We sell flying toys to large retail chains, which reopen our prices every year.
We need a radio-controlled toy quadcopter with bumper rings and a camera, for children from eight up, flown indoors and outdoors in still air.

1. Volume: 100,000 a year. The handset is a separate product that we already have.
2. Cost: at most 15 US dollars ex works with battery and camera, with room for a small cut each year.
3. Size: it ships assembled in a carton measuring 360 x 360 x 80 mm inside.
4. Mass: at most 180 g ready to fly.
5. Power: one rechargeable 3.7 V cell, about 18 W in hover, and 0.08 h (nearly five minutes) of flight per charge.
6. Camera: 640 x 480 over WiFi, about 7 g, removed and refitted without tools.
7. It holds its height when the child lets go of the stick.
8. Wall: two rings meeting a wall at 1.5 m/s must cause no damage, and the blades must touch nothing.
9. Drop: 0.3 m onto its feet without damage.
10. Handling: a thumb pressing with 30 N on top of the body breaks nothing.
11. If a rotor jams, all rotors stop within 0.5 s.
12. Safety: EN 71-1 and EN 62115. The battery can be reached only with a tool, and opening it leaves no loose fastener.
13. A child can tell nose from tail in flight, also in a dim room.
14. A parent can change a propeller with a small screwdriver and see which one belongs where.
15. Radio: works with our 2.4 GHz handset at 30 m.

# The design

**What flight, walls and floors ask for**

The mass goal is 145 g, but a tally of the pieces comes to about 160 g, so I size everything for 1.6 N.

- Hover: 1.6 / 4 = 0.4 N per rotor.
- Wall: ½ × 0.16 kg × (1.5 m/s)² = 0.18 J, shared by two rings. If ring and arm give about 10.5 mm, each sees 17 N.
- Drop: 0.16 × 9.81 × 0.3 = 0.47 J on four feet. If arm and socket give 12.5 mm, each foot sees 19 N.
- Thumb: 30 N on the canopy.

**Large slow propellers or small fast ones**

| Option | Result |
|---|---|
| 62 mm propellers, direct drive | Half the diameter doubles the ideal hover power. Without gear loss that is 18 × 2 × 0.9 = 32 W, and a 1.85 Wh cell lasts 0.057 h. Too short. |
| 124 mm propellers, direct drive, brushed | 7 mN m at 0.67 mN m/A takes 10.4 A, more than the motor's stall current of 3.7 / 0.37 = 10 A. |
| 124 mm propellers, brushless | Works, but needs six switches per motor, 24 in all against four. Loses on cost. |
| **124 mm propellers, brushed motors, one 6:1 gear stage** | Chosen |

With rotors on a 162 mm square and 158 mm rings, the craft is 320 mm square. The carton keeps 20 mm of packing on each side.

**One cage or four equal corners**

A single cage round all four rotors needs a tool over 300 mm across, and one cracked ring scraps it all. I choose four equal corners, each with arm, rim, bumper, motor and foot. One design of each piece then serves 400,000 a year, which suits the price talks.

The motor hangs at the arm's outer end, 9.8 mm inboard of its rotor, and the cap under it is the landing foot. Separate legs would only add pieces.

**The drive**

- The pinion has 7 teeth and the wheel 42, at module 0.4. The centres are 0.4 × 49 / 2 = 9.8 mm.
- At 5,800 rpm the motor turns at 34,800 rpm. The propeller's 7 mN m needs 7 / (6 × 0.9) = 1.3 mN m at the pinion, or 1.9 A. With idle losses I allow 2.15 A.
- The controller caps each motor at 3 A, about 10 mN m at the propeller. The tooth force is then 10 / 8.4 = 1.2 N, or up to 1.4 N at the pinion with the stage's losses.
- Estimated total lift is 2.7 N on a charged cell and 2.2 N at half charge, to be tested.
- The shaft runs in two bronze bushes whose outer ends are 13 mm apart. Their 0.04 mm play lets a blade tip move 0.04 / 13 × 62 = 0.2 mm. Lift pulls a washer and E-clip up against the lower bush.

**Keeping the rim off the blades**

The blade tips have just over 3 mm to the rim. The bumper is a hollow foam tyre with a 3 mm wall, and its hollow reaches about 6 mm out from the rim's lips, so foam yields first. The rim behind it is a channel with thick lips, held at three places: a collar on the arm and two spokes to the motor pod. The spokes run more than 4 mm below the blades and rise to the rim only near the tips.

**Arms that bend before they break**

A foot's 19 N acts 58.9 mm from the socket's mouth: 1,120 N mm. The tube there is 8.6 mm outside and about 7 mm inside, with a section modulus of 35.7 mm³, so without the help of the keel under it, it sees 31 MPa. Moist PA6 yields at some 45 to 50 MPa. The local peak is estimated at 45 MPa, which leaves no sure margin: that spot must be eased or thickened before the drop test.

Each arm root is pressed on a peg of the chassis and clamped by the belly. Two gussets carry the socket's upward push into the hood.

**A body that fits between the rings**

The chassis is a hood over the flight board, with a low deck that passes under the rear bumpers. The belly holds the battery bay and the camera's tunnel. Both mould without slides, which serves the cost aim. The canopy sits above the rings, on a post and two side brackets.

**Materials and processes**

| Piece | Material | Process, and what it asks |
|---|---|---|
| Chassis, belly, battery door | ABS | Injection moulded; features open along the pull |
| Canopy, foot | PP | Injection moulded |
| Fin | PC | Injection moulded, tinted; passes the lamp's light |
| Arm | PA6 | Injection moulded; three slides for bore, windows and ears |
| Rim | PP-GF30 | Injection moulded; four slides form the channel |
| Bumper | Foam | Foamed round a loose core plate, then peeled off |
| Propellers | PP | Injection moulded, one tool per hand |
| Main gear / pinion | PA6 / acetal | Injection moulded; the pair runs well together |
| Rotor shaft | Stainless 304 | Headed, rolled, tapped, ground |
| Camera case, lid | ABS | Injection moulded |
| Flight board | FR4 | Etched, four layers |
| Barometer pad | Foam | Die-cut |

**Bought parts**

These are the 8.5 x 20 mm coreless motors, bushes, washers, clips, switch, plugs and sockets, screws and their one insert, camera board and a 500 mAh, 25C cell. Four motors at 3 A plus 0.3 A for the rest take 12.3 A. The cell is rated for 0.5 × 25 = 12.5 A, under 2% more, so it must be tested at that peak; its plug is rated for 15 A.

**Leads**

- Motor leads lie in an open channel under the arm, so they go in with their plugs on. Ribs 1.5 mm apart pinch the two 0.8 mm wires.
- A fork in the chassis grips the battery leads in 1.6 mm slots. Their loop lets the socket come out of the bay for plugging.
- The camera lead loops out of the right side to a plug with a handle. It can snag, as the camera unplugs from outside; still open is whether a tug frees the plug before it harms the lead, which needs a pull test.
- The aerial is a 31 mm wire, a quarter wave at 2.4 GHz, under the plastic canopy.

**Assembly and service**

1. Build each arm with bushes, motor, foot and spindle.
2. Lay the chassis on its back. Fit pad, board, arms, motor plugs and belly, all from one side.
3. Turn it over. Snap on the rings, screw the spokes from below, then fit canopy and propellers.
4. Slide in the camera, stow the battery and shut the door.

A bumper peels off by hand. A rim comes off only after the canopy, which overhangs it, and its propeller, because the spokes lie underneath.

**Check against the brief**

| Need | Verdict |
|---|---|
| 1 Volume | Not shown yet. Moulding and shared corner pieces suit it, but cycle times and cavities for 400,000 of each shared piece a year must be worked out |
| 2 Cost | Not costed. Brushed motors, equal corners and slide-free body moulds serve it; parts, tools and labour must be priced against 15 US dollars, yearly cuts included, before release |
| 3 Carton | Met: 320 x 320 x 74 mm in 360 x 360 x 80 mm |
| 4 Mass | Met as drawn: tally about 160 g against 180 g, though over the 145 g goal. Open with the rims' brace, which must weigh under 20 g in all |
| 5 Power, flight time | To be tested. 18 W / 3.7 V = 4.9 A; 0.5 Ah / 4.9 A = 0.10 h |
| 6 Camera | Met: slides out of a latch, with a hand-pulled plug. The bought board gives 640 x 480 over WiFi; board, lens and plug weigh 3.1 g, case and lid about 3 g, and screws and lead bring it to nearly 7 g |
| 7 Height hold | To be tested: barometer under foam, vented hood |
| 8 Wall | To be tested. The rim is estimated to reach the blades at 37 N, against 17 N |
| 9 Drop | To be tested, once the arm's peak stress is lowered. At 19 N the arms give an estimated 11 to 12 mm, which takes up a fall of about 0.28 m; 0.3 m asks slightly more, 12 × √(0.3 / 0.28) = 12.4 mm. The feet hold the camera 15 mm up; if they were 4 mm shorter, it would touch the floor |
| 10 Thumb | To be tested. The post alone would see 30 N / 11.7 mm² = 2.6 MPa; the roof is unproven |
| 11 Jam | Missed by estimate. Power is cut after 0.3 s at 3 A, but the free rotors coast: 2.6 × 10⁻⁶ kg m² × 607 rad/s / 7 mN m = 0.23 s even if the drag didn't fade, and 0.2 s is left. The motors need a braking circuit, which the model lacks |
| 12 Safety | Tool-only door with captive screw: met, by a 4 mm clip behind a 2.2 mm hole. Rim off the blades in a corner hit and with a hand under the ring: missed. The standards: to be tested |
| 13 Nose and tail | Blue bumpers in front, black behind, fin at the tail: met. Lamp in a dim room: to be tested |
| 14 Propellers | Met: one screw, and dots match propeller to arm |
| 15 Radio | To be tested |

Besides the missing motor brake and the arm's peak stress, there is one more weak spot I don't accept: a corner-first hit brings the rim to the blades at an estimated 11 N, and an upward push on a ring at 8 N. The controller then has to cut the motors' power, but that takes 0.3 s, in which a blade can splinter near a child. Before release the rim must be braced to stay off the blades in a corner hit at 1.5 m/s and with a hand under the ring, at some cost in weight and lift. The brace's shape and weight, and how hard that hand pushes, are still to be worked out. As a stiffer rim gives less, the push and all wall hits must be tested with it. The model doesn't have the brace yet.

Weak spots I accept:
- Both propeller hands fit every shaft, so only the dots prevent a mix-up.
- At half charge, lift is only 1.4 times the weight, and a little less once the rims are braced.

design.py (build123d, millimetres) builds the pieces and their assembly, and ends with product, the parts list, where each made piece names the folder of its shop programs. Its other words: bodies: what moves as one, the first standing still; joins: how the copies of a body hold; joints: a tree, each at 0 in the pose drawn; couples: gears, screws, belts and cables; cables: drawn only; order: each copy with the way it comes from, and how far; show: about six seconds of the product at work; yearly: how many are made in a year; spec: the ratings, loads, sizes and flows of such a product; turn: leaves its place by turning; drives: what moves each axis; tools: tool points with their payload; balances: it walks, flies, swims or balances. Part 1 of 3:

FILE: design.py
"""Toy camera quadcopter with four bumper rings. The nose, between the blue rings, points to +Y."""

import math

from build123d import *


WALL = 1  # of the body's mouldings
DRAFT = 1  # degrees
LEAD_IN = 0.3  # chamfer at the mouth of a seat

# ---- Screws in plastics: clearance hole, pilot hole, boss
SMALL_CLEAR, SMALL_PILOT, SMALL_BOSS = 1.6, 1.1, 3.4  # for 1.4 thread-forming screws
BODY_CLEAR, BODY_PILOT, BODY_BOSS = 1.9, 1.4, 4  # for 1.7 thread-forming screws
SMALL_PILOT_DEPTH, PILOT_DEPTH = 3.8, 5
CRUSH, CRUSH_RIB_D = 0.09, 0.8  # six ribs in a seat make it so much smaller than what is pressed in

# ---- Rotors. A corner has its origin on the floor under the rotor, and +X along the arm toward the body.
HUB = 81  # rotor axes from the middle, both ways
SIDES = [(-1, 1), (1, 1), (1, -1), (-1, -1)]  # front left, front right, rear right, rear left
BLADE_ANGLES = [25, 24, 62, 6]
SPINS = [-1, 1, -1, 1]  # +1 is anticlockwise from above

# ---- Gear stage
MODULE, PRESSURE_ANGLE = 0.4, 20
PINION_TEETH, GEAR_TEETH = 7, 42
RATIO = GEAR_TEETH / PINION_TEETH
SHIFT, DEDENDUM = 0.6, 1.4  # the pinion is shifted out and the wheel in
PINION_BACKLASH, GEAR_BACKLASH = 0.03, 0.07  # the teeth mesh with the centres 0.1 off either way
MOTOR_X = MODULE * (PINION_TEETH + GEAR_TEETH) / 2
PINION_D, PINION_FACE, PINION_BORE, PINION_Z = 3.9, 3.2, 0.99, 32.3
GEAR_D, GEAR_FACE, GEAR_WEB, GEAR_RIM_BORE = 17.2, 2.2, 1, 13.4
GEAR_HUB_D, GEAR_FLATS, GEAR_BORE = 5.4, 4.3, 2.47  # the bore goes on a knurl of the shaft

# ---- Motor: coreless 8520
MOTOR_D, MOTOR_L, MOTOR_NOSE = 8.5, 20, 3
MOTOR_SHAFT_D, MOTOR_SHAFT_OUT = 1, 5
KNURL_D, KNURL_Z = 1.08, (2, 4.2)  # straight knurl on the shaft's end
MOTOR_LEAD_PITCH, WIRE = 3.4, 0.8

# ---- Arm and pod
ARM_Z = 28  # height of the arms, and of the seam between chassis and belly
ARM_TIP_D, ARM_D, ARM_END = 6.5, 8.6, 84  # the root reaches the body's wall
ARM_BORES = (4.9, 6.75, 7.25)  # at the pod, the collar and the root
PEG_X, PEG_DS, PEG_GRIP = 76, (2.8, 2.2), 0.08  # a stepped peg of the chassis is tight in both walls of the tube
TRAY_Z, TRAY_TOP, TRAY_D = 31, 31.8, 20
GUARD_TOP, GUARD_WALL, PINION_GUARD_D, PINION_HOLE = 34.8, 0.8, 8.4, 5
SLEEVE_Z, SLEEVE_D = 14, 10.8
MOTOR_SEAT_Z = 28.2  # above this the sleeve grips the can; the foot centres its lower end
WINDOW_W, WINDOW_Z = 3.6, (20, 28)
EAR_Y, EAR_D, EAR_TOP = 7.8, 4.4, 18.6
DUCT_X, DUCT_W, DUCT_WALL = 16, 2.2, 0.7  # the leads climb an open channel from the foot to the arm
KEEL_W, KEEL_Z, KEEL_END = 3.5, 21.9, 73  # the channel runs on under the tube
NIP_XS, NIP_GAP = (24, 40, 56, 71), 1.5  # pairs of ribs pinch the leads in it
TOWER_D, TOWER_BORE, TOWER_Z = 6.4, 3.4, 19.2
LUG_R, LUG_D, LUG_TOP = 12.5, 5, 34
LUG_Z, LUG_SEAT, LUG_PLAY, LUG_RIB = 29.2, 30, 0.1, (1.1, 4.5)  # each lug is a slotted cup for a spoke's boss, with a rib to the tower
SPOKE_ANGLES = (120, 240)
FOOT_D, FOOT_FLANGE_D, FOOT_FLANGE, FOOT_WALL, FOOT_ROUND, FOOT_DRAFT = 11, 12.6, 1, 0.8, 1.8, 2
FOOT_RIB, FOOT_LEDGE, FOOT_PILOT = 0.9, 1.2, 1.2

# ---- Rotor shaft and its bearings
SHAFT_D, JOURNAL_D, SHAFT_Z, SHAFT_TOP = 2.5, 2.46, 16.5, 43.3
BUSH_D, BUSH_L, BUSH_PROUD = 4.5, 2.5, 0.2
SHAFT_COLLAR_D, SHAFT_COLLAR_T = 3.8, 0.6
SHAFT_COLLAR_Z = TRAY_TOP + BUSH_PROUD
GEAR_Z = SHAFT_COLLAR_Z + SHAFT_COLLAR_T
GEAR_HUB_TOP = SHAFT_TOP + 0.2  # the screw clamps propeller and gear on the shaft's collar
END_FLOAT = 0.4
WASHER_BORE, WASHER_D, WASHER_T = 2.7, 6, 0.5  # ISO 7089 M2.5
CLIP_GROOVE_D, CLIP_D, CLIP_T = 2, 5, 0.4  # GB 896 size 2
WASHER_Z = TOWER_Z - BUSH_PROUD - END_FLOAT - WASHER_T
CLIP_Z = WASHER_Z - CLIP_T
GROOVE_Z = CLIP_Z - 0.1
THREAD_D, THREAD_PITCH, THREAD_DEPTH, DRILL_DEPTH = 1.6, 0.35, 4.6, 5.8  # M1.6

# ---- Propeller
PROP_R = 62
PROP_HUB_D, PROP_HUB_FOOT_D, PROP_Z, PROP_TOP = 9.8, 8.2, 39, 47.5
PROP_BAND = (43, 46)  # the blades leave the hub between these heights
PROP_RECESS_D, PROP_FLOOR = 6.5, 1.2
GATE_RELIEF_D, GATE_RELIEF = 3.5, 0.2  # clears the gate's scar on the gear
PROP_SCREW_L, PROP_SCREW_HEAD = 5, 4.2
DOT_D, DOT_H = 2, 0.3  # dots under the anticlockwise blades match those under their two arms' sockets
BLADE_PLAN = [(2, 4, 0), (PROP_R, 6.8, 7), (PROP_R, -5.3, 3.5), (16, -14.6, 13), (2, -2.8, 0)]  # x, y, corner radius
BLADE_EDGE, BLADE_CAMBER = 0.75, 0.06
BLADE_ROWS = [  # x; y and z ahead of the leading edge; y and z behind the trailing edge
    (3, 4.8, 45.8, -5, 43.4, 1.3),
    (9, 5, 46.2, -10, 41.2, 1.2),
    (16, 5.4, 46.6, -14.8, 39.3, 1.05),
    (28, 6, 46.6, -13.4, 39.5, 0.95),
    (45, 6.8, 46.3, -9.8, 41.4, 0.85),
    (63, 7.5, 46, -6, 43, 0.8),
]

# ---- Rim and bumper
RING_Z = 41.2
RIM_R, RIM_LIP_R = 65.3, 69.8
RIM_HALF, RIM_WALL, WAIST_Z = 4.2, 0.8, 39.9  # the rim is narrowest at its waist
# Half of the rim's section as radius and height: its face, and the floor of its channel. Thick lips keep it round in a knock
RIM_FACE = [(RIM_LIP_R, RIM_HALF), (69.3, RIM_HALF), (68.2, 3.6), (66.1, 2.4), (65.35, 1.7)]
RIM_FLOOR = [(RIM_LIP_R, 3), (69.3, 2.95), (68.4, 2.8), (66.6, 1.75), (66.15, 1.4)]
SPOKE_W, SPOKE_CROWN, SPOKE_DRAFT = 2.2, 0.5, 7
SPOKE_ROWS = [  # radius, and the heights of the widest line and the lower edge: low under the blades, then up to the rim
    (LUG_R, LUG_TOP, LUG_SEAT),
    (59, 35.8, 34),
    (RIM_R, WAIST_Z, 35.6),
    (68.4, WAIST_Z, 37.3),
]
COLLAR_X, COLLAR_END, COLLAR_D, COLLAR_PLAY, COLLAR_WEB = 57.5, 68.5, 10.7, 0.04, 1.3
LEDGE_Z, HOOK, HOOK_H, HOOK_PLAY = ARM_Z - 2.8, 0.7, 1.4, 0.1  # the collar's legs hook under square ledges of the arm
HOOK_L = 6  # only its free end has hooks: under the web it can't spread
BUMPER_R, BUMPER_HALF_W, BUMPER_HALF_H = 79, 6.5, 5.3
BUMPER_WALL, BEAD_R, BEAD_GAP, BEAD_SQUEEZE = 3, 67.4, 1, 0.3  # hollow like a tyre, with beads that are tight in the rim's channel
BEAD_HALF = RIM_FLOOR[0][1] + BEAD_SQUEEZE
PIP_R, PIP_D = 71.5, 1.6
SEAM_W, SEAM_H = 0.5, 0.15  # a fine seam crosses the bumper over the arm

# ---- Chassis and belly: all under the canopy and the rings
BODY_PLAN = [(17, 34), (21.5, 28), (21.5, -28), (15, -45)]
BODY_HALF = BODY_PLAN[1][0]
BODY_ROUND, BELLY_ROUND, HOOD_ROUND = 5, 2, 1.5
HOOD_Z, HOOD_Y, DECK_Z, BELLY_Z = 40, -26, 32, 18  # the chassis is a hood over the flight board, with a low deck behind it
CEILING = HOOD_Z - WALL
SOCKET_BORE = ARM_D - 0.08  # the belly's screws squeeze the arm
SOCKET_WALL = 1.2
SOCKET_D = SOCKET_BORE + 2 * SOCKET_WALL
UPPER_SOCKET_WALL = 1.6  # the chassis's half takes the arm's thrust in a landing
SOCKET_X = (COLLAR_END + 0.2, 87.5)
CLAMP_X, CLAMP_Y, CLAMP_T, CLAMP_RIB = 74.5, 7, 2.2, (2.6, 3.6)
GUSSET_X, GUSSET_Y, GUSSET_T, GUSSET_TOP, GUSSET_SLOPE = 72, 1.4, 1.3, HOOD_Z - 0.4, 30  # a pair from each socket up to the hood's roof
GUTTER_W, GUTTER_Z, GUTTER_WALL = KEEL_W + 0.3, KEEL_Z - 0.1, 1.6  # under each socket, for the keel and the leads
BRIDGE_W, BRIDGE_T, BRIDGE_Z = 10, 1.2, 19.6  # a rib under the gutter joins the two screws' ears
GUIDE_YS, GUIDE_RIB, GUIDE_H, SEAM_PLAY = (-7, 5), (1.4, 1.1), 1.6, 0.1  # ribs of the belly that stand into the chassis
BOARD_SCREW_X, BOARD_SCREW_Y = 16.5, 20.5
BRACKET_Y, BRACKET_HALF, BRACKET_LEG, BRACKET_Z = -1, 4.5, 1.8, 35.5
BRACKET_FOOT_X, BRACKET_HEAD_X, SHELF_X, SHELF_T = (13.5, 21.4), (27, 30.5), (28.5, 33.5), 1.2
POST_D, POST_TOP, POST_DRAFT = 5.6, 62, 1.5
FORK_Y, FORK_W, FORK_T, FORK_Z, FORK_SLOT = 20.2, 8.4, 1.4, 27.2, 1.6  # grips the board's battery leads against a pull
PORT_D, PORT_PLAY, PORT_DRAFT = 2.4, 0.25, 3  # holes in the hood for lamps and aerial; notches for the switch and the camera's plug

# ---- Battery and door
BATTERY_W, BATTERY_L, BATTERY_T = 25, 38, 7.5
BATTERY_Y, BATTERY_Z = -10, 19
BAY_PLAY, BAY_LEDGE, BATTERY_RIB_X = 0.5, 3, 8
BAY_TOP = BATTERY_Z + BATTERY_T + BAY_PLAY
BAY_Y = (-36.5, 12)  # behind the cell there is room for its leads, ahead of it for the door's hook
BATTERY_WIRE, BATTERY_BEND = 1.8, 5.6  # AWG 20 in silicone
DOOR_T, DOOR_LAP, DOOR_SCREW_Y, DOOR_HOOK_W, DOOR_HOOK_L = 1.1, 1.4, -40.4, 7, 1.5
DOOR_PLAY, HOOK_GAP = 0.15, DOOR_HOOK_W + 2
DOOR_THREAD, DOOR_PITCH, DOOR_SCREW_L, DOOR_SCREW_HEAD = 2, 0.4, 5, (4, 1.6)  # M2
WAIST_D, WAIST_L, DOOR_CLIP_D, DOOR_HOLE = 1.5, 1.6, 4, 2.2  # an E-clip (GB 896 size 1.5) on its waist keeps the screw in the door, and lifts the door as it is undone
INSERT_D, INSERT_L, INSERT_BOSS = 3, 3, 6  # M2 heat-set insert
CLIP_RECESS_D, INSERT_Z = 4.5, BELLY_Z + 0.7

# ---- Flight board and what is soldered to it. Sockets and switch hang under it.
BOARD_W, BOARD_L, BOARD_T, BOARD_Z, BOARD_ROUND = 40, 48, 0.8, 34.5, 2
BOARD_NOTCH_W, BOARD_NOTCH_Y, BOARD_NOTCH_ROUND = 10, 19, 1  # for the fork
BOARD_TOP = BOARD_Z + BOARD_T
MOTOR_PLUG_X, MOTOR_PLUG_Y, BATTERY_PAD_Y, BATTERY_PLUG_Y = 16.6, 12, 13, -1
SWITCH_X, CAMERA_PLUG_X = -18.3, 16.5
BAROMETER_AT, PAD_W, PAD_T, PAD_ROUND = (-9, 19.5), 6, 3, 1
AERIAL_AT, AERIAL_L = (0, -21.5), 31
TAIL_LAMP_AT, NOSE_LAMP_AT = (4, -21), (9, 21)
# poles, pitch, board hole; socket's width, depth and height; how far the mated plug reaches; the body's middle off the pins
MOTOR_CONNECTOR = (2, 2.5, 1, 7.4, 5.75, 7, 9.8, 0.5)  # JST XH
BATTERY_CONNECTOR = (2, 4, 1.4, 8.4, 4.6, 11, 19, 0)  # in line, with 1.5 mm banana contacts
CAMERA_CONNECTOR = (4, 1.25, 0.5, 6.8, 3.5, 5.5, 13.5, 0)  # Molex PicoBlade, right angle
SOCKET_SHELL, SOCKET_FLOOR, PLUG_GRIP, CAMERA_PIN_INSET = 0.5, 1.8, 0.02, 1
PLUG_FLANGE, PLUG_HANDLE = 0.8, 7.5  # the plugs that the user pulls have a handle
SWITCH_L, SWITCH_W, SWITCH_H, SWITCH_PITCH, SWITCH_HOLE = 8.5, 3.7, 3.5, 2.5, 0.9
LEVER_OUT, LEVER_W, LEVER_T, SWITCH_TRAVEL = 4, 2, 1.5, 2

CAMERA_W, CAMERA_Y, CAMERA_Z, CAMERA_ROUND, CAMERA_WALL = 22, (19, 53), 15, 3, 1.1  # so high that the arms can give in a drop
TUNNEL_Z = 26
LID_W, LID_T, LID_ROUND = 24.8, 1, 2.5
LID_Z = TUNNEL_Z - 0.1 - LID_T
LID_LUG_W, LID_LUG_L = 28.4, 5  # too wide for the tunnel: the camera can't go in lens first
RAIL_Y, RAIL_LIP, RAIL_PLAY, RAIL_LEAD, RAIL_FLARE = (20, 32), 1.3, 0.15, 2, 0.7
LATCH_W, LATCH_Y, LATCH_BARB, LATCH_SLOT = 9, (20.5, 31), 0.8, 1
LATCH_L, LATCH_HOLD, LATCH_LEAD = 2.2, 60, 30  # the barb's length, and the slopes that hold and that let in
CAMERA_BOARD_W, CAMERA_BOARD_Y, CAMERA_BOARD_Z, CAMERA_BOARD_T = 18, (21.5, 44), CAMERA_Z + 3.3, 0.8
CAMERA_SCREW_YS = (25, 40)
LENS_Z, LENS_D, SENSOR_W, SENSOR_L, LENS_PROUD = CAMERA_BOARD_Z + 2, 6, 8, 5, 1
LEAD_Y, LEAD_NOTCH = 38, (5.6, 0.7)  # the lid pinches the lead here, against a pull
CAMERA_VENT_YS, CAMERA_VENT = (30, 32.5, 35), (13, 1.2)

# ---- Canopy and fin
CANOPY_Z, CANOPY_TOP, CANOPY_WALL = 50.5, 66, 0.9
CANOPY_PLAN = [(0, 78), (7, 76.5), (12, 71.5), (16, 63), (20, 52), (23, 39), (25.5, 26), (28, 12), (29.5, -2), (29, -16), (27, -32), (25.5, -45), (22.5, -55), (16.5, -61.5), (8, -64.5), (0, -65.5)]
SKIRT_LEAN, SHOULDER_R, BRIM_W = 16, 3, 1.2  # a narrow brim runs round the foot of the skirt
CROWN_ACROSS, CROWN_ALONG = 57, 260  # radii of the roof
FLANGE_PLAN = [(17.5, 57), (25.5, 40), (29, 28), (32.3, 14), (34, 2), (34, -7), (32.7, -18), (29.5, -33), (26.5, -45), (21.5, -55)]
FLANGE_RIB_YS, FLANGE_RIB = [*range(-42, -5), *range(4, 45)], (1.6, 0.5, 0.25)
TAB_X, TAB_W, TAB_L, TAB_H, TAB_PLAY = 31.8, 2.2, 6.6, 2.2, 0.15
RIDGE_Y, RIDGE_W, RIDGE_H, RIDGE_LEAN = (13, 53), (6.6, 2.4), 1.1, 30
STEP_Y, STEP_W, STEP_L, STEP_H = 7.5, 9, 1.6, 0.4
PANEL_PLAN, PANEL_ROUND, PANEL_LEAN = [(14.5, -4), (44, -75)], 7, 25  # the tail's roof is a sunk panel, whose edges run out at the shoulders
PANEL_Z, PANEL_DEPTH = (54, 67), 0.5
WELL_Y, WELL_D = 23.3, 5
VENTS = [(4.2, 13.1, 60.2), (4.6, 14.2, 56.1), (5.2, 15.2, 52)]  # inner x, outer x, y of the inner front corner
VENT_W, VENT_SWEEP = 1.9, 24
FIN_Y, FIN_W, FIN_Z, FIN_ROUND, FIN_LEAN, FIN_WALL = (-66.5, -13), 11.4, 52.5, 4.4, 6.5, 1
FIN_TOP, FIN_SLOPE, FIN_EDGE, FIN_GAP = 74.4, 7, 1.6, 0.1  # height over its tail end, and the fall toward the nose
FIN_SCREW_YS, FIN_PAD_D, FIN_PAD = (-36, -52), 4.2, (-1.9, 0.1)  # the pads' faces, from the roof's line
LAMP_WINDOW_Y, LAMP_WINDOW_D = -21, 5  # lets the tail lamp into the fin

BOTTOM = (Align.CENTER, Align.CENTER, Align.MIN)
CORNERS = [Location((x * HUB, y * HUB, 0), (0, 0, math.degrees(math.atan2(-y, -x)))) for x, y in SIDES]


# ======================================================================== helpers


def tan(degrees):
    return math.tan(math.radians(degrees))


def pillar(d, z0, z1, draft=DRAFT):
    """A boss or a hole on the Z axis: d across at z0, narrowing toward z1."""
    height, plane = abs(z1 - z0), Plane((0, 0, z0), x_dir=(1, 0, 0), z_dir=(0, 0, z1 - z0))
    if draft:
        return Solid.make_cone(d / 2, d / 2 - height * tan(draft), height, plane)
    return Solid.make_cylinder(d / 2, height, plane)


def rod(d, x0, x1, z=ARM_Z):
    """A cylinder along X."""
    return Solid.make_cylinder(d / 2, x1 - x0, Plane((x0, 0, z), z_dir=(1, 0, 0)))


def block(xs, ys, zs):
    return Solid.make_box(*(max(v) - min(v) for v in (xs, ys, zs)), Plane((min(xs), min(ys), min(zs))))


def both(half):
    return -half, half


def lying(face, z, way=1):
    """The face at height z, to be extruded up (1) or down (-1)."""
    face = face.moved(Location((0, 0, z)))
    return face if face.normal_at().Z * way > 0 else -face


def oblong(xs, ys, radius=0):
    """A rectangle between two x and two y, with round corners if a radius is given."""
    with BuildSketch() as outline:
        with Locations((sum(xs) / 2, sum(ys) / 2)):
            Rectangle(max(xs) - min(xs), max(ys) - min(ys))
        if radius:
            fillet(outline.vertices(), radius)
    return outline.face()


def polygon(points):
    return Face(Wire.make_polygon(points))


def mirrored(points):
    """The right half of an outline, followed by its left half."""
    return [*points, *((-x, y) for x, y in reversed(points) if x)]


def ribbed_seat(d, z0, z1):
    """A seat for a round part d across, with crush ribs."""
    with BuildPart() as seat:
        add(pillar(d, z0, z1, 0))
        with PolarLocations((d - CRUSH + CRUSH_RIB_D) / 2, 6, start_angle=30):
            add(pillar(CRUSH_RIB_D, z0, z1, 0), mode=Mode.SUBTRACT)
    return seat.part


def spot(place, *point):
    return list((place * Location(point)).position)


# ======================================================================== drive


def toothed(teeth, shift, tip_d, backlash):
    """An involute spur outline with a tooth on +X."""
    pitch_r, pressure = MODULE * teeth / 2, math.radians(PRESSURE_ANGLE)
    base_r, root_r = pitch_r * math.cos(pressure), pitch_r - MODULE * (DEDENDUM - shift)
    thickness = MODULE * (math.pi / 2 + 2 * shift * math.tan(pressure)) - backlash
    start_r = max(base_r, root_r)

    def flank(r, side, tooth):
        roll = math.acos(min(base_r / r, 1))
        half = thickness / (2 * pitch_r) + math.tan(pressure) - pressure - math.tan(roll) + roll
        angle = 2 * math.pi * tooth / teeth + side * half
        return Vector(r * math.cos(angle), r * math.sin(angle))

    radii = [start_r + (tip_d / 2 - start_r) * share for share in (0, 0.15, 0.4, 0.7, 1)]
    with BuildSketch() as outline:
        with BuildLine():
            for tooth in range(teeth):
                rise, fall = ([flank(r, side, tooth) for r in radii] for side in (-1, 1))
                following = flank(start_r, -1, tooth + 1)
                Spline(rise)
                RadiusArc(rise[-1], fall[-1], -tip_d / 2)
                Spline(fall[::-1])
                Polyline(fall[0], *(p.normalized() * root_r for p in (fall[0], following)), following)
        make_face()
    return outline.face()


def flatted(d, flats):
    """A circle with two flats."""
    with BuildSketch() as outline:
        Circle(d / 2)
        Rectangle(d + 1, flats, mode=Mode.INTERSECT)
    return outline.face()


def make_pinion():
    with BuildPart() as pinion:
        extrude(lying(toothed(PINION_TEETH, SHIFT, PINION_D, PINION_BACKLASH), 0), PINION_FACE)
        Hole(PINION_BORE / 2)
        chamfer(pinion.faces().sort_by(Axis.Z)[0].inner_wires()[0].edges(), LEAD_IN)
    return pinion.part


def make_main_gear():
    shoulder = PROP_Z - 0.3
    with BuildPart() as gear:
        extrude(lying(toothed(GEAR_TEETH, -SHIFT, GEAR_D, GEAR_BACKLASH), GEAR_Z), GEAR_FACE)
        add(pillar(GEAR_RIM_BORE, GEAR_Z, GEAR_Z + GEAR_FACE - GEAR_WEB, 5), mode=Mode.SUBTRACT)
        add(pillar(GEAR_HUB_D + 0.2, GEAR_Z + GEAR_FACE, GEAR_Z))
        add(pillar(GEAR_HUB_D + 0.2, GEAR_Z + GEAR_FACE, shoulder))
        # two flats drive the propeller
        extrude(lying(flatted(GEAR_HUB_D, GEAR_FLATS), shoulder), GEAR_HUB_TOP - shoulder, taper=DRAFT)
        Hole(GEAR_BORE / 2, GEAR_HUB_TOP)
        add(pillar(GEAR_BORE + 2 * LEAD_IN, GEAR_Z, GEAR_Z + LEAD_IN, 45), mode=Mode.SUBTRACT)
    return gear.part


def shaft_profile(journal_d, grooved=True):
    """Radius and height from the shaft's lower end to its upper one."""
    journal, r, collar = journal_d / 2, SHAFT_D / 2, SHAFT_COLLAR_D / 2
    groove = [(journal, GROOVE_Z), (CLIP_GROOVE_D / 2, GROOVE_Z), (CLIP_GROOVE_D / 2, WASHER_Z), (journal, WASHER_Z)]
    return [(0, SHAFT_Z), (journal - 0.2, SHAFT_Z), (journal, SHAFT_Z + 0.3), *(groove if grooved else []),
            (journal, SHAFT_COLLAR_Z), (collar, SHAFT_COLLAR_Z), (collar, GEAR_Z), (r, GEAR_Z),
            (r, SHAFT_TOP - 0.3), (r - 0.1, SHAFT_TOP), (0, SHAFT_TOP)]


def make_rotor_shaft():
    core_r = (THREAD_D - THREAD_PITCH) / 2
    with BuildPart() as shaft:
        with BuildSketch(Plane.XZ):
            Polygon(*shaft_profile(JOURNAL_D), align=None)
            Polygon((0, SHAFT_TOP), (0, SHAFT_TOP - DRILL_DEPTH - core_r * tan(31)), (core_r, SHAFT_TOP - DRILL_DEPTH), (core_r, SHAFT_TOP), align=None, mode=Mode.SUBTRACT)
        revolve(axis=Axis.Z)
        add(pillar(THREAD_D, SHAFT_TOP, SHAFT_TOP - THREAD_DEPTH, 0), mode=Mode.SUBTRACT)
    return shaft.part


def blade_arc(row, side):
    """Three points across a blade, on its upper face (1), its mean line (0) or its lower face (-1)."""
    x, lead_y, lead_z, trail_y, trail_z, thickness = row
    crown = (lead_z + trail_z) / 2 + BLADE_CAMBER * (lead_y - trail_y)
    return (x, lead_y, lead_z + side * BLADE_EDGE / 2), (x, (lead_y + trail_y) / 2, crown + side * thickness / 2), (x, trail_y, trail_z + side * BLADE_EDGE / 2)


def blade_section(row):
    upper, lower = blade_arc(row, 1), blade_arc(row, -1)
    return Face(Wire([Edge.make_three_point_arc(*upper), Edge.make_line(upper[2], lower[2]), Edge.make_three_point_arc(*lower[::-1]), Edge.make_line(lower[0], upper[0])]))


def propeller_body():
    """Hub and blades of the anticlockwise hand."""
    with BuildPart() as blade:
        loft([blade_section(row) for row in BLADE_ROWS])
        with BuildSketch(Plane.XY.offset(PROP_Z - 2)) as plan:
            Polygon(*[(x, y) for x, y, _ in BLADE_PLAN[::-1]], align=None)
            for x, y, radius in BLADE_PLAN:
                if radius:
                    fillet(plan.vertices().sort_by_distance((x, y, 0))[0], radius)
        extrude(amount=PROP_TOP - PROP_Z + 4, mode=Mode.INTERSECT)
    r = PROP_HUB_D / 2
    with BuildPart() as propeller:
        with BuildSketch(Plane.XZ):
            Polygon((0, PROP_Z), (PROP_HUB_FOOT_D / 2, PROP_Z), (r, PROP_BAND[0]), (r, PROP_BAND[1]), (r - 0.1, PROP_TOP - 0.4), (r - 0.5, PROP_TOP), (0, PROP_TOP), align=None)
        revolve(axis=Axis.Z)
        with PolarLocations(0, 3):
            add(blade.part)
        extrude(lying(flatted(GEAR_HUB_D + 0.1, GEAR_FLATS + 0.1), PROP_Z), GEAR_HUB_TOP - PROP_Z, taper=DRAFT, mode=Mode.SUBTRACT)
        chamfer(propeller.faces().filter_by(Plane.XY).sort_by(Axis.Z)[0].inner_wires()[0].edges(), LEAD_IN)
        add(pillar(GATE_RELIEF_D, GEAR_HUB_TOP, GEAR_HUB_TOP + GATE_RELIEF), mode=Mode.SUBTRACT)
        add(pillar(PROP_RECESS_D, PROP_TOP, GEAR_HUB_TOP + PROP_FLOOR), mode=Mode.SUBTRACT)
        Hole(THREAD_D / 2 + 0.1, PROP_TOP)
    return propeller.part


def make_propeller_ccw():
    x, y, z = blade_arc(BLADE_ROWS[2], -1)[1]
    with BuildPart() as propeller:
        add(propeller_body())
        with PolarLocations(0, 3):
            add(pillar(DOT_D, z + 0.6, z - 2 * DOT_H, 10).moved(Location((x, y))))
    return propeller.part


def make_propeller_cw():
    with BuildPart() as propeller:
        add(propeller_body())
        mirror(about=Plane.XZ, mode=Mode.REPLACE)
    return propeller.part


# ======================================================================== arm, foot, rim and bumper

LUGS = [(LUG_R * math.cos(math.radians(a)), LUG_R * math.sin(math.radians(a))) for a in SPOKE_ANGLES]
EARS = [(MOTOR_X, y) for y in both(EAR_Y)]


def duct_outline(grow):
    half = DUCT_W / 2 + grow
    return oblong((MOTOR_X, DUCT_X + half), both(half), grow - 0.4)


def arm_bore():
    """The hollow of the arm."""
    stations = (DUCT_X - 0.6, COLLAR_X, ARM_END)
    with BuildPart() as bore:
        with BuildSketch(Plane.XY.offset(ARM_Z)):
            Polygon((stations[0], 0), (ARM_END, 0), *[(x, d / 2) for x, d in zip(stations, ARM_BORES)][::-1], align=None)
        revolve(axis=Axis((0, 0, ARM_Z), (1, 0, 0)))
    return bore.part


def motor_bore():
    """The motor's seat, and the taper that leads into it."""
    with BuildPart() as bore:
        with Locations((MOTOR_X, 0)):
            add(ribbed_seat(MOTOR_D, MOTOR_SEAT_Z, TRAY_Z))
            add(pillar(MOTOR_D + 2 * (MOTOR_SEAT_Z - SLEEVE_Z) * tan(DRAFT), SLEEVE_Z, MOTOR_SEAT_Z))
    return bore.part


def tray_outline():
    """The floor under the gear, with a lug for each spoke."""
    with BuildSketch() as outline:
        Circle(TRAY_D / 2)
        for angle in SPOKE_ANGLES:
            with Locations(Rotation(0, 0, angle)):
                with Locations((LUG_R / 2, 0)):
                    SlotCenterToCenter(LUG_R, LUG_D - 0.4)
    return outline.face()


def arm_tube():
    tube_x = MOTOR_X + 3
    with BuildPart() as tube:
        with BuildSketch(Plane.XY.offset(ARM_Z)):
            Polygon((tube_x, 0), (ARM_END, 0), (ARM_END, ARM_D / 2 - 0.15), (ARM_END - 0.4, ARM_D / 2), (COLLAR_X, ARM_D / 2), (tube_x, ARM_TIP_D / 2), align=None)
        revolve(axis=Axis((0, 0, ARM_Z), (1, 0, 0)))
    return tube.part


def lead_channel():
    """Open up the sleeve's side and along the tube's underside, so that the leads are laid in with their plug on."""
    with BuildPart() as channel:
        extrude(lying(oblong((MOTOR_X, KEEL_END + 1), both(DUCT_W / 2)), SLEEVE_Z), ARM_Z - 2 - SLEEVE_Z, taper=DRAFT)
        add(arm_tube(), mode=Mode.SUBTRACT)
        with Locations(*[(x, y) for x in NIP_XS for y in both((NIP_GAP + CRUSH_RIB_D) / 2)]):
            add(pillar(CRUSH_RIB_D, KEEL_Z, ARM_Z, 0), mode=Mode.SUBTRACT)
    return channel.part


def lug_room():
    """The cup in a lug on +X, and the slot by which the spoke leaves it."""
    with BuildPart() as room:
        with Locations((LUG_R, 0)):
            add(pillar(SMALL_BOSS + LUG_PLAY, LUG_TOP, LUG_SEAT))
        extrude(lying(oblong((LUG_R, LUG_R + LUG_D / 2 + 1), both(SPOKE_W / 2 + LUG_PLAY)), LUG_TOP, -1), LUG_TOP - LUG_SEAT, taper=SPOKE_DRAFT)
    return room.part


def make_arm():
    with BuildPart() as arm:
        add(arm_tube())
        add(block((COLLAR_X, COLLAR_END), both(ARM_D / 2 - 0.02), (LEDGE_Z, ARM_Z)))
        # motor sleeve, its two screw ears, and the duct and keel for the leads
        with Locations((MOTOR_X, 0)):
            add(pillar(SLEEVE_D, ARM_Z, SLEEVE_Z))
            add(pillar(SLEEVE_D, ARM_Z, TRAY_Z, 0))
            add(pillar(SLEEVE_D, TRAY_Z, TRAY_TOP, 20))
        ears = oblong((MOTOR_X - EAR_D / 2, MOTOR_X + EAR_D / 2), both(EAR_Y + EAR_D / 2), EAR_D / 2 - 0.1)
        extrude(lying(ears, EAR_TOP, -1), EAR_TOP - SLEEVE_Z, taper=DRAFT)
        extrude(lying(duct_outline(DUCT_WALL + 0.25), ARM_Z, -1), ARM_Z - SLEEVE_Z, taper=DRAFT)
        extrude(lying(oblong((DUCT_X, KEEL_END), both(KEEL_W / 2)), ARM_Z - 2, -1), ARM_Z - 2 - KEEL_Z, taper=DRAFT)
        # bearing tower, tied to the sleeve by a web
        add(pillar(TOWER_D, TRAY_Z, TOWER_Z))
        extrude(lying(oblong((0, MOTOR_X), both(0.6)), TRAY_Z, -1), TRAY_Z - TOWER_Z - 1, taper=DRAFT)
        # gear tray and the guard round wheel and pinion
        extrude(lying(tray_outline(), TRAY_Z), TRAY_TOP - TRAY_Z)
        guards = ((0, TRAY_D), (MOTOR_X, PINION_GUARD_D))
        for x, d in guards:
            with Locations((x, 0)):
                add(pillar(d, TRAY_TOP, GUARD_TOP))
        with Locations(*LUGS):
            add(pillar(LUG_D + 0.1, TRAY_Z, LUG_TOP))
            add(pillar(LUG_D + 0.1, TRAY_Z, LUG_Z))
        for angle in SPOKE_ANGLES:
            rib = oblong((0, LUG_R - SMALL_BOSS / 2), both(LUG_RIB[0] / 2)).rotate(Axis.Z, angle)
            extrude(lying(rib, TRAY_Z, -1), LUG_RIB[1], taper=DRAFT)
            add(lug_room().rotate(Axis.Z, angle), mode=Mode.SUBTRACT)
        for x, d in guards:
            with Locations((x, 0)):
                add(pillar(d - 2 * GUARD_WALL, GUARD_TOP, TRAY_TOP), mode=Mode.SUBTRACT)
        # motor seat, with a window on each side
        add(motor_bore(), mode=Mode.SUBTRACT)
        with Locations((MOTOR_X, 0)):
            add(pillar(PINION_HOLE, TRAY_Z, TRAY_TOP, 0), mode=Mode.SUBTRACT)
            add(block(both(WINDOW_W / 2), both(SLEEVE_D), WINDOW_Z), mode=Mode.SUBTRACT)
        add(lead_channel(), mode=Mode.SUBTRACT)
        add(arm_bore(), mode=Mode.SUBTRACT)
        # bush seats
        add(pillar(TOWER_BORE, TOWER_Z, TRAY_TOP), mode=Mode.SUBTRACT)
        for mouth, way in ((TOWER_Z, 1), (TRAY_TOP, -1)):
            add(ribbed_seat(BUSH_D, mouth, mouth + way * (BUSH_L - BUSH_PROUD)), mode=Mode.SUBTRACT)
            add(pillar(BUSH_D + 2 * LEAD_IN, mouth, mouth + way * (LEAD_IN + CRUSH), 45), mode=Mode.SUBTRACT)
        with Locations(*EARS):
            add(pillar(SMALL_PILOT, SLEEVE_Z, SLEEVE_Z + SMALL_PILOT_DEPTH, 0), mode=Mode.SUBTRACT)
        with Locations(*LUGS):
            add(pillar(SMALL_CLEAR, LUG_Z, LUG_SEAT, 0), mode=Mode.SUBTRACT)
        # the chassis's peg passes through here, against turning and pulling out
        with Locations((PEG_X, 0)):
            for d, way in zip(PEG_DS, (1, -1)):
                add(pillar(d - PEG_GRIP, ARM_Z, ARM_Z + way * ARM_D, 0), mode=Mode.SUBTRACT)
    return arm.part


def foot_cup(inset):
    """The foot's outside, or the room that lies so far inside it."""
    with BuildPart() as cup:
        with BuildSketch(Plane((0, 0, SLEEVE_Z), x_dir=(1, 0, 0), z_dir=(0, 0, -1))):
            with Locations((MOTOR_X, 0)):
                Circle(FOOT_D / 2 - inset)
            with Locations(((MOTOR_X + DUCT_X - 0.4) / 2, 0)):
                SlotCenterToCenter(DUCT_X - 0.4 - MOTOR_X, DUCT_W + 3.2 - 2 * inset)
            fillet(vertices().filter_by(lambda v: MOTOR_X + 1 < v.X < DUCT_X - 0.5), 1 + inset)
        extrude(amount=SLEEVE_Z - inset, taper=FOOT_DRAFT)
        fillet(cup.faces().sort_by(Axis.Z)[0].edges(), FOOT_ROUND - inset)
    return cup.part


def foot_rib():
    ledge_z, floor, back = TRAY_Z - MOTOR_L, FOOT_WALL, FOOT_D / 2
    with BuildPart() as rib:
        extrude(lying(oblong((MOTOR_D / 2 - FOOT_LEDGE, back), both(FOOT_RIB / 2 + 0.2)), floor), ledge_z - floor, taper=DRAFT)
        extrude(lying(oblong((MOTOR_D / 2, back), both(FOOT_RIB / 2)), ledge_z), SLEEVE_Z - ledge_z, taper=DRAFT)
        # its back follows the slope of the foot's wall
        add(pillar(2 * (back - FOOT_WALL + 0.25), SLEEVE_Z, floor, FOOT_DRAFT), mode=Mode.INTERSECT)
    return rib.part


def make_foot():
    with BuildPart() as foot:
        add(foot_cup(0))
        with BuildSketch(Plane.XY.offset(SLEEVE_Z)):
            with Locations((MOTOR_X, 0)):
                Circle(FOOT_FLANGE_D / 2)
                SlotCenterToCenter(2 * EAR_Y, EAR_D, rotation=90)
        extrude(amount=-FOOT_FLANGE)
        # a lip round the sleeve's end, broken at the ears and the duct, locates the foot
        with BuildSketch(Plane.XY.offset(SLEEVE_Z)):
            with Locations((MOTOR_X, 0)):
                Circle(FOOT_FLANGE_D / 2)
                Circle(SLEEVE_D / 2 - (ARM_Z - SLEEVE_Z - FOOT_PILOT) * tan(DRAFT), mode=Mode.SUBTRACT)
                Rectangle(EAR_D + 0.4, 2 * FOOT_FLANGE_D, mode=Mode.SUBTRACT)
            add(duct_outline(DUCT_WALL + 0.4), mode=Mode.SUBTRACT)
        extrude(amount=FOOT_PILOT)
        add(foot_cup(FOOT_WALL), mode=Mode.SUBTRACT)
        # three ribs bear on the rim of the motor's can and centre it
        with Locations((MOTOR_X, 0)):
            with PolarLocations(0, 3, start_angle=60):
                add(foot_rib())
        with Locations(*EARS):
            Hole(SMALL_CLEAR / 2, SLEEVE_Z)
    return foot.part


def rim_line(depth):
    """The rim's section from its lower lip to its upper one: depth 0 is the face toward the propeller, 1 the floor of the channel."""
    half = [(r + depth * (floor_r - r), z + depth * (floor_z - z)) for (r, z), (floor_r, floor_z) in zip(RIM_FACE, RIM_FLOOR)]
    return [*((r, RING_Z - z) for r, z in half), (RIM_R + depth * RIM_WALL, WAIST_Z), *((r, RING_Z + z) for r, z in half[::-1])]


def collar_room():
    """The collar's bore, its two square hooks and the mouth by which it snaps over the arm."""
    r, hook_z = (ARM_D + COLLAR_PLAY) / 2, LEDGE_Z - HOOK_PLAY
    right = [(r, ARM_Z), (r, hook_z), (r - HOOK, hook_z), (r - HOOK, hook_z - 0.5), (r, hook_z - HOOK_H), (r, ARM_Z - COLLAR_D)]
    with BuildPart() as room:
        with BuildSketch(Plane.YZ.offset(COLLAR_X)):
            with Locations((0, ARM_Z)):
                Circle(r)
            Polygon(*mirrored(right)[::-1], align=None)
        extrude(amount=COLLAR_END - COLLAR_X)
        add(block((COLLAR_X + HOOK_L, COLLAR_END), both(r), (ARM_Z - COLLAR_D, ARM_Z)))
    return room.part


def collar_web():
    """The web between collar and rim, with a pad that levels the rim's lower lip above the collar."""
    lip_z, back, half = RING_Z - RIM_HALF, RIM_R + COLLAR_WEB, COLLAR_D / 2 + 0.1
    with BuildPart() as web:
        with BuildSketch(Plane.XZ):
            Polygon((RIM_R - 0.6, ARM_Z), (back, ARM_Z), (back, lip_z), (RIM_FACE[1][0], lip_z), (RIM_FACE[1][0], WAIST_Z), (RIM_R - 0.35, WAIST_Z), align=None)
        extrude(amount=COLLAR_D, both=True)
        with BuildSketch(Plane.YZ):
            Polygon((-half, ARM_Z), (half, ARM_Z), (half + 0.3, RING_Z), (-half - 0.3, RING_Z), align=None)
        extrude(amount=RIM_LIP_R, mode=Mode.INTERSECT)
    return web.part


def spoke_section(r, widest_z, low_z):
    half = SPOKE_W / 2
    right = [(half - (widest_z - low_z) * tan(SPOKE_DRAFT), low_z), (half, widest_z), (half - SPOKE_CROWN, widest_z + SPOKE_CROWN)]
    return polygon([(r, y, z) for y, z in mirrored(right)])


def make_rim():
    spoke = Solid.make_loft([spoke_section(*row).outer_wire() for row in SPOKE_ROWS], ruled=True)
    with BuildPart() as rim:
        # spokes and web run in under the lower lip, and leave the channel free
        for angle in SPOKE_ANGLES:
            add(spoke.rotate(Axis.Z, angle))
        add(collar_web())
        with BuildSketch(Plane.XZ):
            Polygon(*rim_line(0.5)[::-1], align=None)
        revolve(axis=Axis.Z, mode=Mode.SUBTRACT)
        with BuildSketch(Plane.XZ):
            Polygon(*rim_line(1), *rim_line(0)[::-1], align=None)
        revolve(axis=Axis.Z)
        # each spoke has a boss that is screwed into a cup of the pod
        with Locations(*LUGS):
            add(pillar(SMALL_BOSS, LUG_TOP, LUG_SEAT))
            add(pillar(SMALL_BOSS, LUG_TOP, GUARD_TOP, 10))
            add(pillar(SMALL_PILOT, LUG_SEAT, LUG_SEAT + SMALL_PILOT_DEPTH, 0), mode=Mode.SUBTRACT)
        # collar, hung from the rim by a web
        with BuildSketch(Plane.YZ.offset(COLLAR_X)):
            with Locations((0, ARM_Z)):
                Circle(COLLAR_D / 2)
                Rectangle(2 * COLLAR_D, COLLAR_D, align=(Align.CENTER, Align.MAX), mode=Mode.SUBTRACT)
            Polygon(*mirrored([(COLLAR_D / 2 - 0.1, LEDGE_Z - HOOK_PLAY - HOOK_H), (COLLAR_D / 2, ARM_Z)]), align=None)
        extrude(amount=COLLAR_END - COLLAR_X)
        add(collar_room(), mode=Mode.SUBTRACT)
    return rim.part


def bumper_hollow():
    """The section of the room inside the bumper, open toward the rim between two beads. The wall keeps its thickness round the rim's lips."""
    centre = BUMPER_R - BUMPER_HALF_W
    with BuildSketch() as hollow:
        with Locations((centre, RING_Z)):
            Ellipse(BUMPER_HALF_W - BUMPER_WALL, BUMPER_HALF_H - BUMPER_WALL)
        with Locations(*[(RIM_LIP_R, RING_Z + z) for z in both(BEAD_HALF)]):
            Circle(BEAD_HALF - BEAD_GAP / 2 + 0.05, mode=Mode.SUBTRACT)
        split(bisect_by=Plane.YZ.offset(RIM_LIP_R))
        with Locations((centre, RING_Z)):
            Rectangle(2 * BUMPER_HALF_W, BEAD_GAP, align=(Align.MAX, Align.CENTER))
        fillet(hollow.vertices().filter_by(lambda v: abs(v.Y - RING_Z) > BEAD_GAP), 1)
    return hollow.face()


def make_bumper():
    centre = BUMPER_R - BUMPER_HALF_W
    lip = RIM_LIP_R + 0.05
    with BuildPart() as bumper:
        with BuildSketch(Plane.XZ):
            with Locations((centre, RING_Z)):
                Ellipse(BUMPER_HALF_W, BUMPER_HALF_H)
            with Locations((lip, RING_Z)):
                Rectangle(BUMPER_HALF_W, 3 * BUMPER_HALF_H, align=(Align.MAX, Align.CENTER), mode=Mode.SUBTRACT)
            beads = [(centre, BEAD_HALF), (lip, BEAD_HALF), (RIM_FLOOR[2][0], BEAD_HALF - 0.15), (BEAD_R, BEAD_HALF - 0.7)]
            Polygon(*[(r, RING_Z + z) for r, z in beads], *[(r, RING_Z - z) for r, z in beads[::-1]], align=None)
            add(bumper_hollow(), mode=Mode.SUBTRACT)
        revolve(axis=Axis.Z)
        with BuildSketch(Plane.XZ):
            with Locations((centre, RING_Z)):
                Ellipse(BUMPER_HALF_W + SEAM_H, BUMPER_HALF_H + SEAM_H)
                Ellipse(BUMPER_HALF_W - SEAM_W, BUMPER_HALF_H - SEAM_W, mode=Mode.SUBTRACT)
            with Locations((lip + SEAM_W, RING_Z)):
                Rectangle(BUMPER_HALF_W, 3 * BUMPER_HALF_H, align=(Align.MAX, Align.CENTER), mode=Mode.SUBTRACT)
        extrude(amount=SEAM_W / 2, both=True)
        # vent pips of the mould
        top = RING_Z + BUMPER_HALF_H * math.sqrt(1 - ((PIP_R - centre) / BUMPER_HALF_W) ** 2)
        with Locations((0, 0, top)):
            with PolarLocations(PIP_R, 4):
                add(pillar(PIP_D + 0.4, -0.8, 0.25, 20))
    return bumper.part


# ======================================================================== chassis, belly and door

CLAMPS = [corner * Location((CLAMP_X, y)) for corner in CORNERS for y in both(CLAMP_Y)]
BOARD_SCREWS = [(x * BOARD_SCREW_X, y * BOARD_SCREW_Y) for x, y in SIDES]
MOTOR_PLUGS = [(x * MOTOR_PLUG_X, y * MOTOR_PLUG_Y) for x, y in SIDES]
BAY_HALF = BATTERY_W / 2 + BAY_PLAY
RAIL_X = LID_W / 2 + RAIL_PLAY
BATTERY_LEAD_Z = BATTERY_Z + BATTERY_T + BATTERY_CONNECTOR[4] / 2  # the battery's plug and socket lie on top of the cell
# side of the body, width, and middle and height of what passes through the chassis's wall: the switch's lever, the camera's socket
PORTS = [(-1, LEVER_W + SWITCH_TRAVEL, BOARD_Z - SWITCH_W / 2, LEVER_T), (1, CAMERA_CONNECTOR[3], BOARD_Z - CAMERA_CONNECTOR[4] / 2, CAMERA_CONNECTOR[4])]


def poles(connector):
    count, pitch = connector[:2]
    return [(k - (count - 1) / 2) * pitch for k in range(count)]


def body_outline(inset):
    with BuildSketch() as outline:
        Polygon(*mirrored(BODY_PLAN)[::-1], align=None)
        fillet(outline.vertices(), BODY_ROUND)
        if inset:
            offset(amount=-inset)
    return outline.face()


def body_tub(z, inset):
    """Chassis or belly from the seam to z, or the room that lies so far inside it."""
    way = 1 if z > ARM_Z else -1
    with BuildPart() as tub:
        extrude(lying(body_outline(inset), ARM_Z, way), abs(z - ARM_Z) - inset, taper=2 * DRAFT)
        fillet(tub.faces().sort_by(Axis.Z)[-1 if way > 0 else 0].edges(), (HOOD_ROUND if way > 0 else BELLY_ROUND) - inset)
    return tub.part


def hood(inset):
    """The chassis: high over the flight board, and stepped down at the tail to pass under the bumpers."""
    with BuildPart() as shell:
        add(body_tub(HOOD_Z, inset))
        with BuildSketch(Plane.YZ):
            y, z = HOOD_Y + inset, DECK_Z - inset
            Polygon((y, z), (y + (HOOD_Z - z) * tan(2 * DRAFT), HOOD_Z), (BODY_PLAN[-1][1], HOOD_Z), (BODY_PLAN[-1][1], z), align=None)
        extrude(amount=BODY_HALF, both=True, mode=Mode.SUBTRACT)
    return shell.part


def half_socket(d, way, inset=0):
    """Half of an arm's socket or of its bore, above (1) or below (-1) the seam."""
    ends = (SOCKET_X[0], SOCKET_X[1] - inset)
    with BuildPart() as half:
        add(rod(d, *ends))
        extrude(lying(oblong(ends, both(d)), ARM_Z, way), d, taper=DRAFT, mode=Mode.INTERSECT)
    return half.part


def upper_socket():
    """The chassis's half of a socket, bevelled at its mouth to the size of the belly's."""
    with BuildPart() as socket:
        add(half_socket(SOCKET_BORE + 2 * UPPER_SOCKET_WALL, 1))
        chamfer(socket.faces().sort_by(Axis.X)[0].edges().sort_by(Axis.Z)[-1], UPPER_SOCKET_WALL - SOCKET_WALL)
    return socket.part


def arm_peg():
    root, tip, r = PEG_DS[0] / 2, PEG_DS[1] / 2, ARM_D / 2
    with BuildPart() as peg:
        with BuildSketch(Plane.XZ.shift_origin((0, 0, ARM_Z))):
            Polygon((0, r + 0.2), (0, -r - 0.4), (tip - LEAD_IN, -r - 0.4), (tip, -r), (tip, 1.2 - r), (root, r - 1.2), (root, r + 0.2), align=None)
        revolve(axis=Axis.Z)
    return peg.part.moved(Location((PEG_X, 0)))


def socket_gusset():
    foot_z = ARM_Z + SOCKET_BORE / 2
    with BuildPart() as gusset:
        extrude(lying(oblong(SOCKET_X, both(GUSSET_T / 2)), foot_z), GUSSET_TOP - foot_z, taper=DRAFT)
        split(bisect_by=Plane((GUSSET_X, 0, foot_z + UPPER_SOCKET_WALL), z_dir=(-tan(GUSSET_SLOPE), 0, 1)), keep=Keep.BOTTOM)
    return gusset.part


def port_shape(side, half, top, xs):
    """Rises from the seam in the chassis's side wall, and narrows to half at its top."""
    foot = half + (top - ARM_Z) * tan(PORT_DRAFT)
    section = polygon([(side * xs[0], BRACKET_Y + y, z) for y, z in mirrored([(foot, ARM_Z), (half, top)])])
    return Solid.extrude(section, (side * (xs[1] - xs[0]), 0, 0))


def port_notches():
    return [port_shape(side, width / 2 + PORT_PLAY, z + height / 2 + PORT_PLAY, (BODY_HALF - 2, BODY_HALF + 1)) for side, width, z, height in PORTS]


def bracket_leg_section(xs, z):
    """Across the leg of a canopy bracket; it is thinner on its upper, inner side for draft."""
    inner, outer = BRACKET_LEG / 2 - 0.25, BRACKET_LEG / 2
    return polygon([(xs[0], -inner, z), (xs[1], -outer, z), (xs[1], outer, z), (xs[0], inner, z)])


def canopy_bracket():
    """A raked leg and a shelf, with the tab that enters the canopy's side slot."""
    with BuildPart() as bracket:
        loft([bracket_leg_section(BRACKET_FOOT_X, BRACKET_Z), bracket_leg_section(BRACKET_HEAD_X, CANOPY_Z)], ruled=True)
        extrude(lying(oblong(SHELF_X, both(BRACKET_HALF), 0.6), CANOPY_Z, -1), SHELF_T)
        with BuildSketch(Plane.XY.offset(CANOPY_Z)):
            with Locations((TAB_X, 0)):
                SlotOverall(TAB_L, TAB_W, rotation=90)
        extrude(amount=TAB_H, taper=3)
    return bracket.part


def lead_fork():
    """Hangs through the board's notch; the battery leads are pressed into its two slots."""
    top, half = BATTERY_LEAD_Z + BATTERY_WIRE / 2, FORK_SLOT / 2
    with BuildPart() as fork:
        extrude(lying(oblong(both(FORK_W / 2), [FORK_Y + y for y in both(FORK_T / 2)]), CEILING, -1), CEILING - FORK_Z, taper=DRAFT)
        with BuildSketch(Plane.XZ.offset(-FORK_Y)):
            with Locations(*[(x, 0) for x in poles(BATTERY_CONNECTOR)]):
                Polygon(*mirrored([(half + LEAD_IN, FORK_Z), (half, FORK_Z + 0.6), (half, top)]), align=None)
        extrude(amount=FORK_T, both=True, mode=Mode.SUBTRACT)
    return fork.part

def make_chassis():
    with BuildPart() as chassis:
        add(hood(0))
        with Locations(*CORNERS):
            add(upper_socket())
            add([socket_gusset().moved(Location((0, y))) for y in both(GUSSET_Y)])
            rib = oblong([CLAMP_X + x for x in both(CLAMP_RIB[0] / 2)], both(CLAMP_Y))
            add(Solid.extrude_taper(lying(rib, ARM_Z), (0, 0, CLAMP_RIB[1]), DRAFT))
        with Locations(*CLAMPS):
            add(pillar(BODY_BOSS, ARM_Z, ARM_Z + PILOT_DEPTH + WALL))
            add(pillar(BODY_PILOT, ARM_Z, ARM_Z + PILOT_DEPTH), mode=Mode.SUBTRACT)
        with Locations((0, BRACKET_Y)):
            with PolarLocations(0, 2):
                add(canopy_bracket())
        add(hood(WALL), mode=Mode.SUBTRACT)
        with Locations(*CORNERS):
            add(half_socket(SOCKET_BORE, 1, SOCKET_WALL), mode=Mode.SUBTRACT)
            add(arm_peg())
        # the flight board hangs on four bosses
        with Locations(*BOARD_SCREWS):
            add(pillar(BODY_BOSS, CEILING, BOARD_TOP))
            add(pillar(BODY_BOSS, CEILING, BOARD_TOP + PILOT_DEPTH + WALL))
            add(pillar(BODY_PILOT, BOARD_TOP, BOARD_TOP + PILOT_DEPTH), mode=Mode.SUBTRACT)
        add(lead_fork())
        # post for the canopy's screw
        with Locations((0, WELL_Y)):
            add(pillar(POST_D, CEILING, POST_TOP, POST_DRAFT))
            add(pillar(BODY_PILOT, POST_TOP, POST_TOP - PILOT_DEPTH), mode=Mode.SUBTRACT)
            add(pillar(POST_D - 2 * WALL, CEILING, POST_TOP - PILOT_DEPTH - WALL, POST_DRAFT), mode=Mode.SUBTRACT)
        # openings for the switch's lever and the camera's socket; holes under the canopy for lamps and aerial, which also vent the barometer
        add(port_notches(), mode=Mode.SUBTRACT)
        with Locations(AERIAL_AT, TAIL_LAMP_AT, NOSE_LAMP_AT):
            add(pillar(PORT_D, CEILING, HOOD_Z, 0), mode=Mode.SUBTRACT)
    return chassis.part


def bay_room(grow):
    """The battery's bay, or what lies so far outside it."""
    foot = grow + (BAY_TOP - BELLY_Z) * tan(DRAFT)
    outline = oblong(both(BAY_HALF + foot), (BAY_Y[0] - foot, BAY_Y[1] + foot))
    return Solid.extrude_taper(lying(outline, BELLY_Z), (0, 0, BAY_TOP - BELLY_Z), DRAFT)


def hook_gap():
    return block(both(HOOK_GAP / 2), (BAY_Y[1] - 1, BAY_Y[1] + 2), (BELLY_Z + WALL, BAY_TOP))


def tunnel_room(grow):
    """The camera's tunnel, open downward and toward the nose, or what lies so far outside it."""
    foot = grow + (TUNNEL_Z - BELLY_Z) * tan(DRAFT)
    outline = oblong(both(RAIL_X + foot), (CAMERA_Y[0] - 0.1 - foot, CAMERA_Y[1]))
    return Solid.extrude_taper(lying(outline, BELLY_Z), (0, 0, TUNNEL_Z + grow - BELLY_Z), DRAFT)


def rail_window(side):
    """Over a rail's lip, up through the tunnel's roof."""
    return block((side * (RAIL_X - RAIL_LIP), side * (RAIL_X + 0.05)), RAIL_Y, (LID_Z - RAIL_PLAY - WALL / 2, TUNNEL_Z + WALL))


def rail_lip():
    """The right lip, with a ramp and a bevel at its mouth."""
    top, (back, mouth), inner = LID_Z - RAIL_PLAY, RAIL_Y, RAIL_X - RAIL_LIP
    rows = [(back, inner, top), (mouth - RAIL_LEAD, inner, top), (mouth, inner + RAIL_FLARE, top - RAIL_FLARE)]
    low, wall = top - RAIL_LIP, RAIL_X + WALL / 2
    return Solid.make_loft([Wire.make_polygon([(x, y, low), (wall, y, low), (wall, y, z), (x, y, z)]) for y, x, z in rows], ruled=True)


def gutter(grow):
    """The room under an arm's socket, or what lies so far outside it."""
    outline = oblong((SOCKET_X[0] - (0 if grow else 1), SOCKET_X[1] + 1), both(GUTTER_W / 2 + grow))
    return Solid.extrude_taper(lying(outline, ARM_Z, -1), (0, 0, GUTTER_Z - grow - ARM_Z), DRAFT)


def guide_rib():
    """On the right wall; its tapered tip enters the chassis."""
    wall_x, (depth, width) = BODY_HALF - WALL, GUIDE_RIB
    with BuildPart() as rib:
        extrude(lying(oblong((wall_x - depth - 0.2, wall_x + 0.4), both(width / 2 + 0.2)), BELLY_Z), ARM_Z - BELLY_Z, taper=DRAFT)
        add(body_tub(BELLY_Z, WALL / 2), mode=Mode.INTERSECT)
        extrude(lying(oblong((wall_x - depth, wall_x - SEAM_PLAY), both(width / 2)), ARM_Z), GUIDE_H, taper=8)
    return rib.part
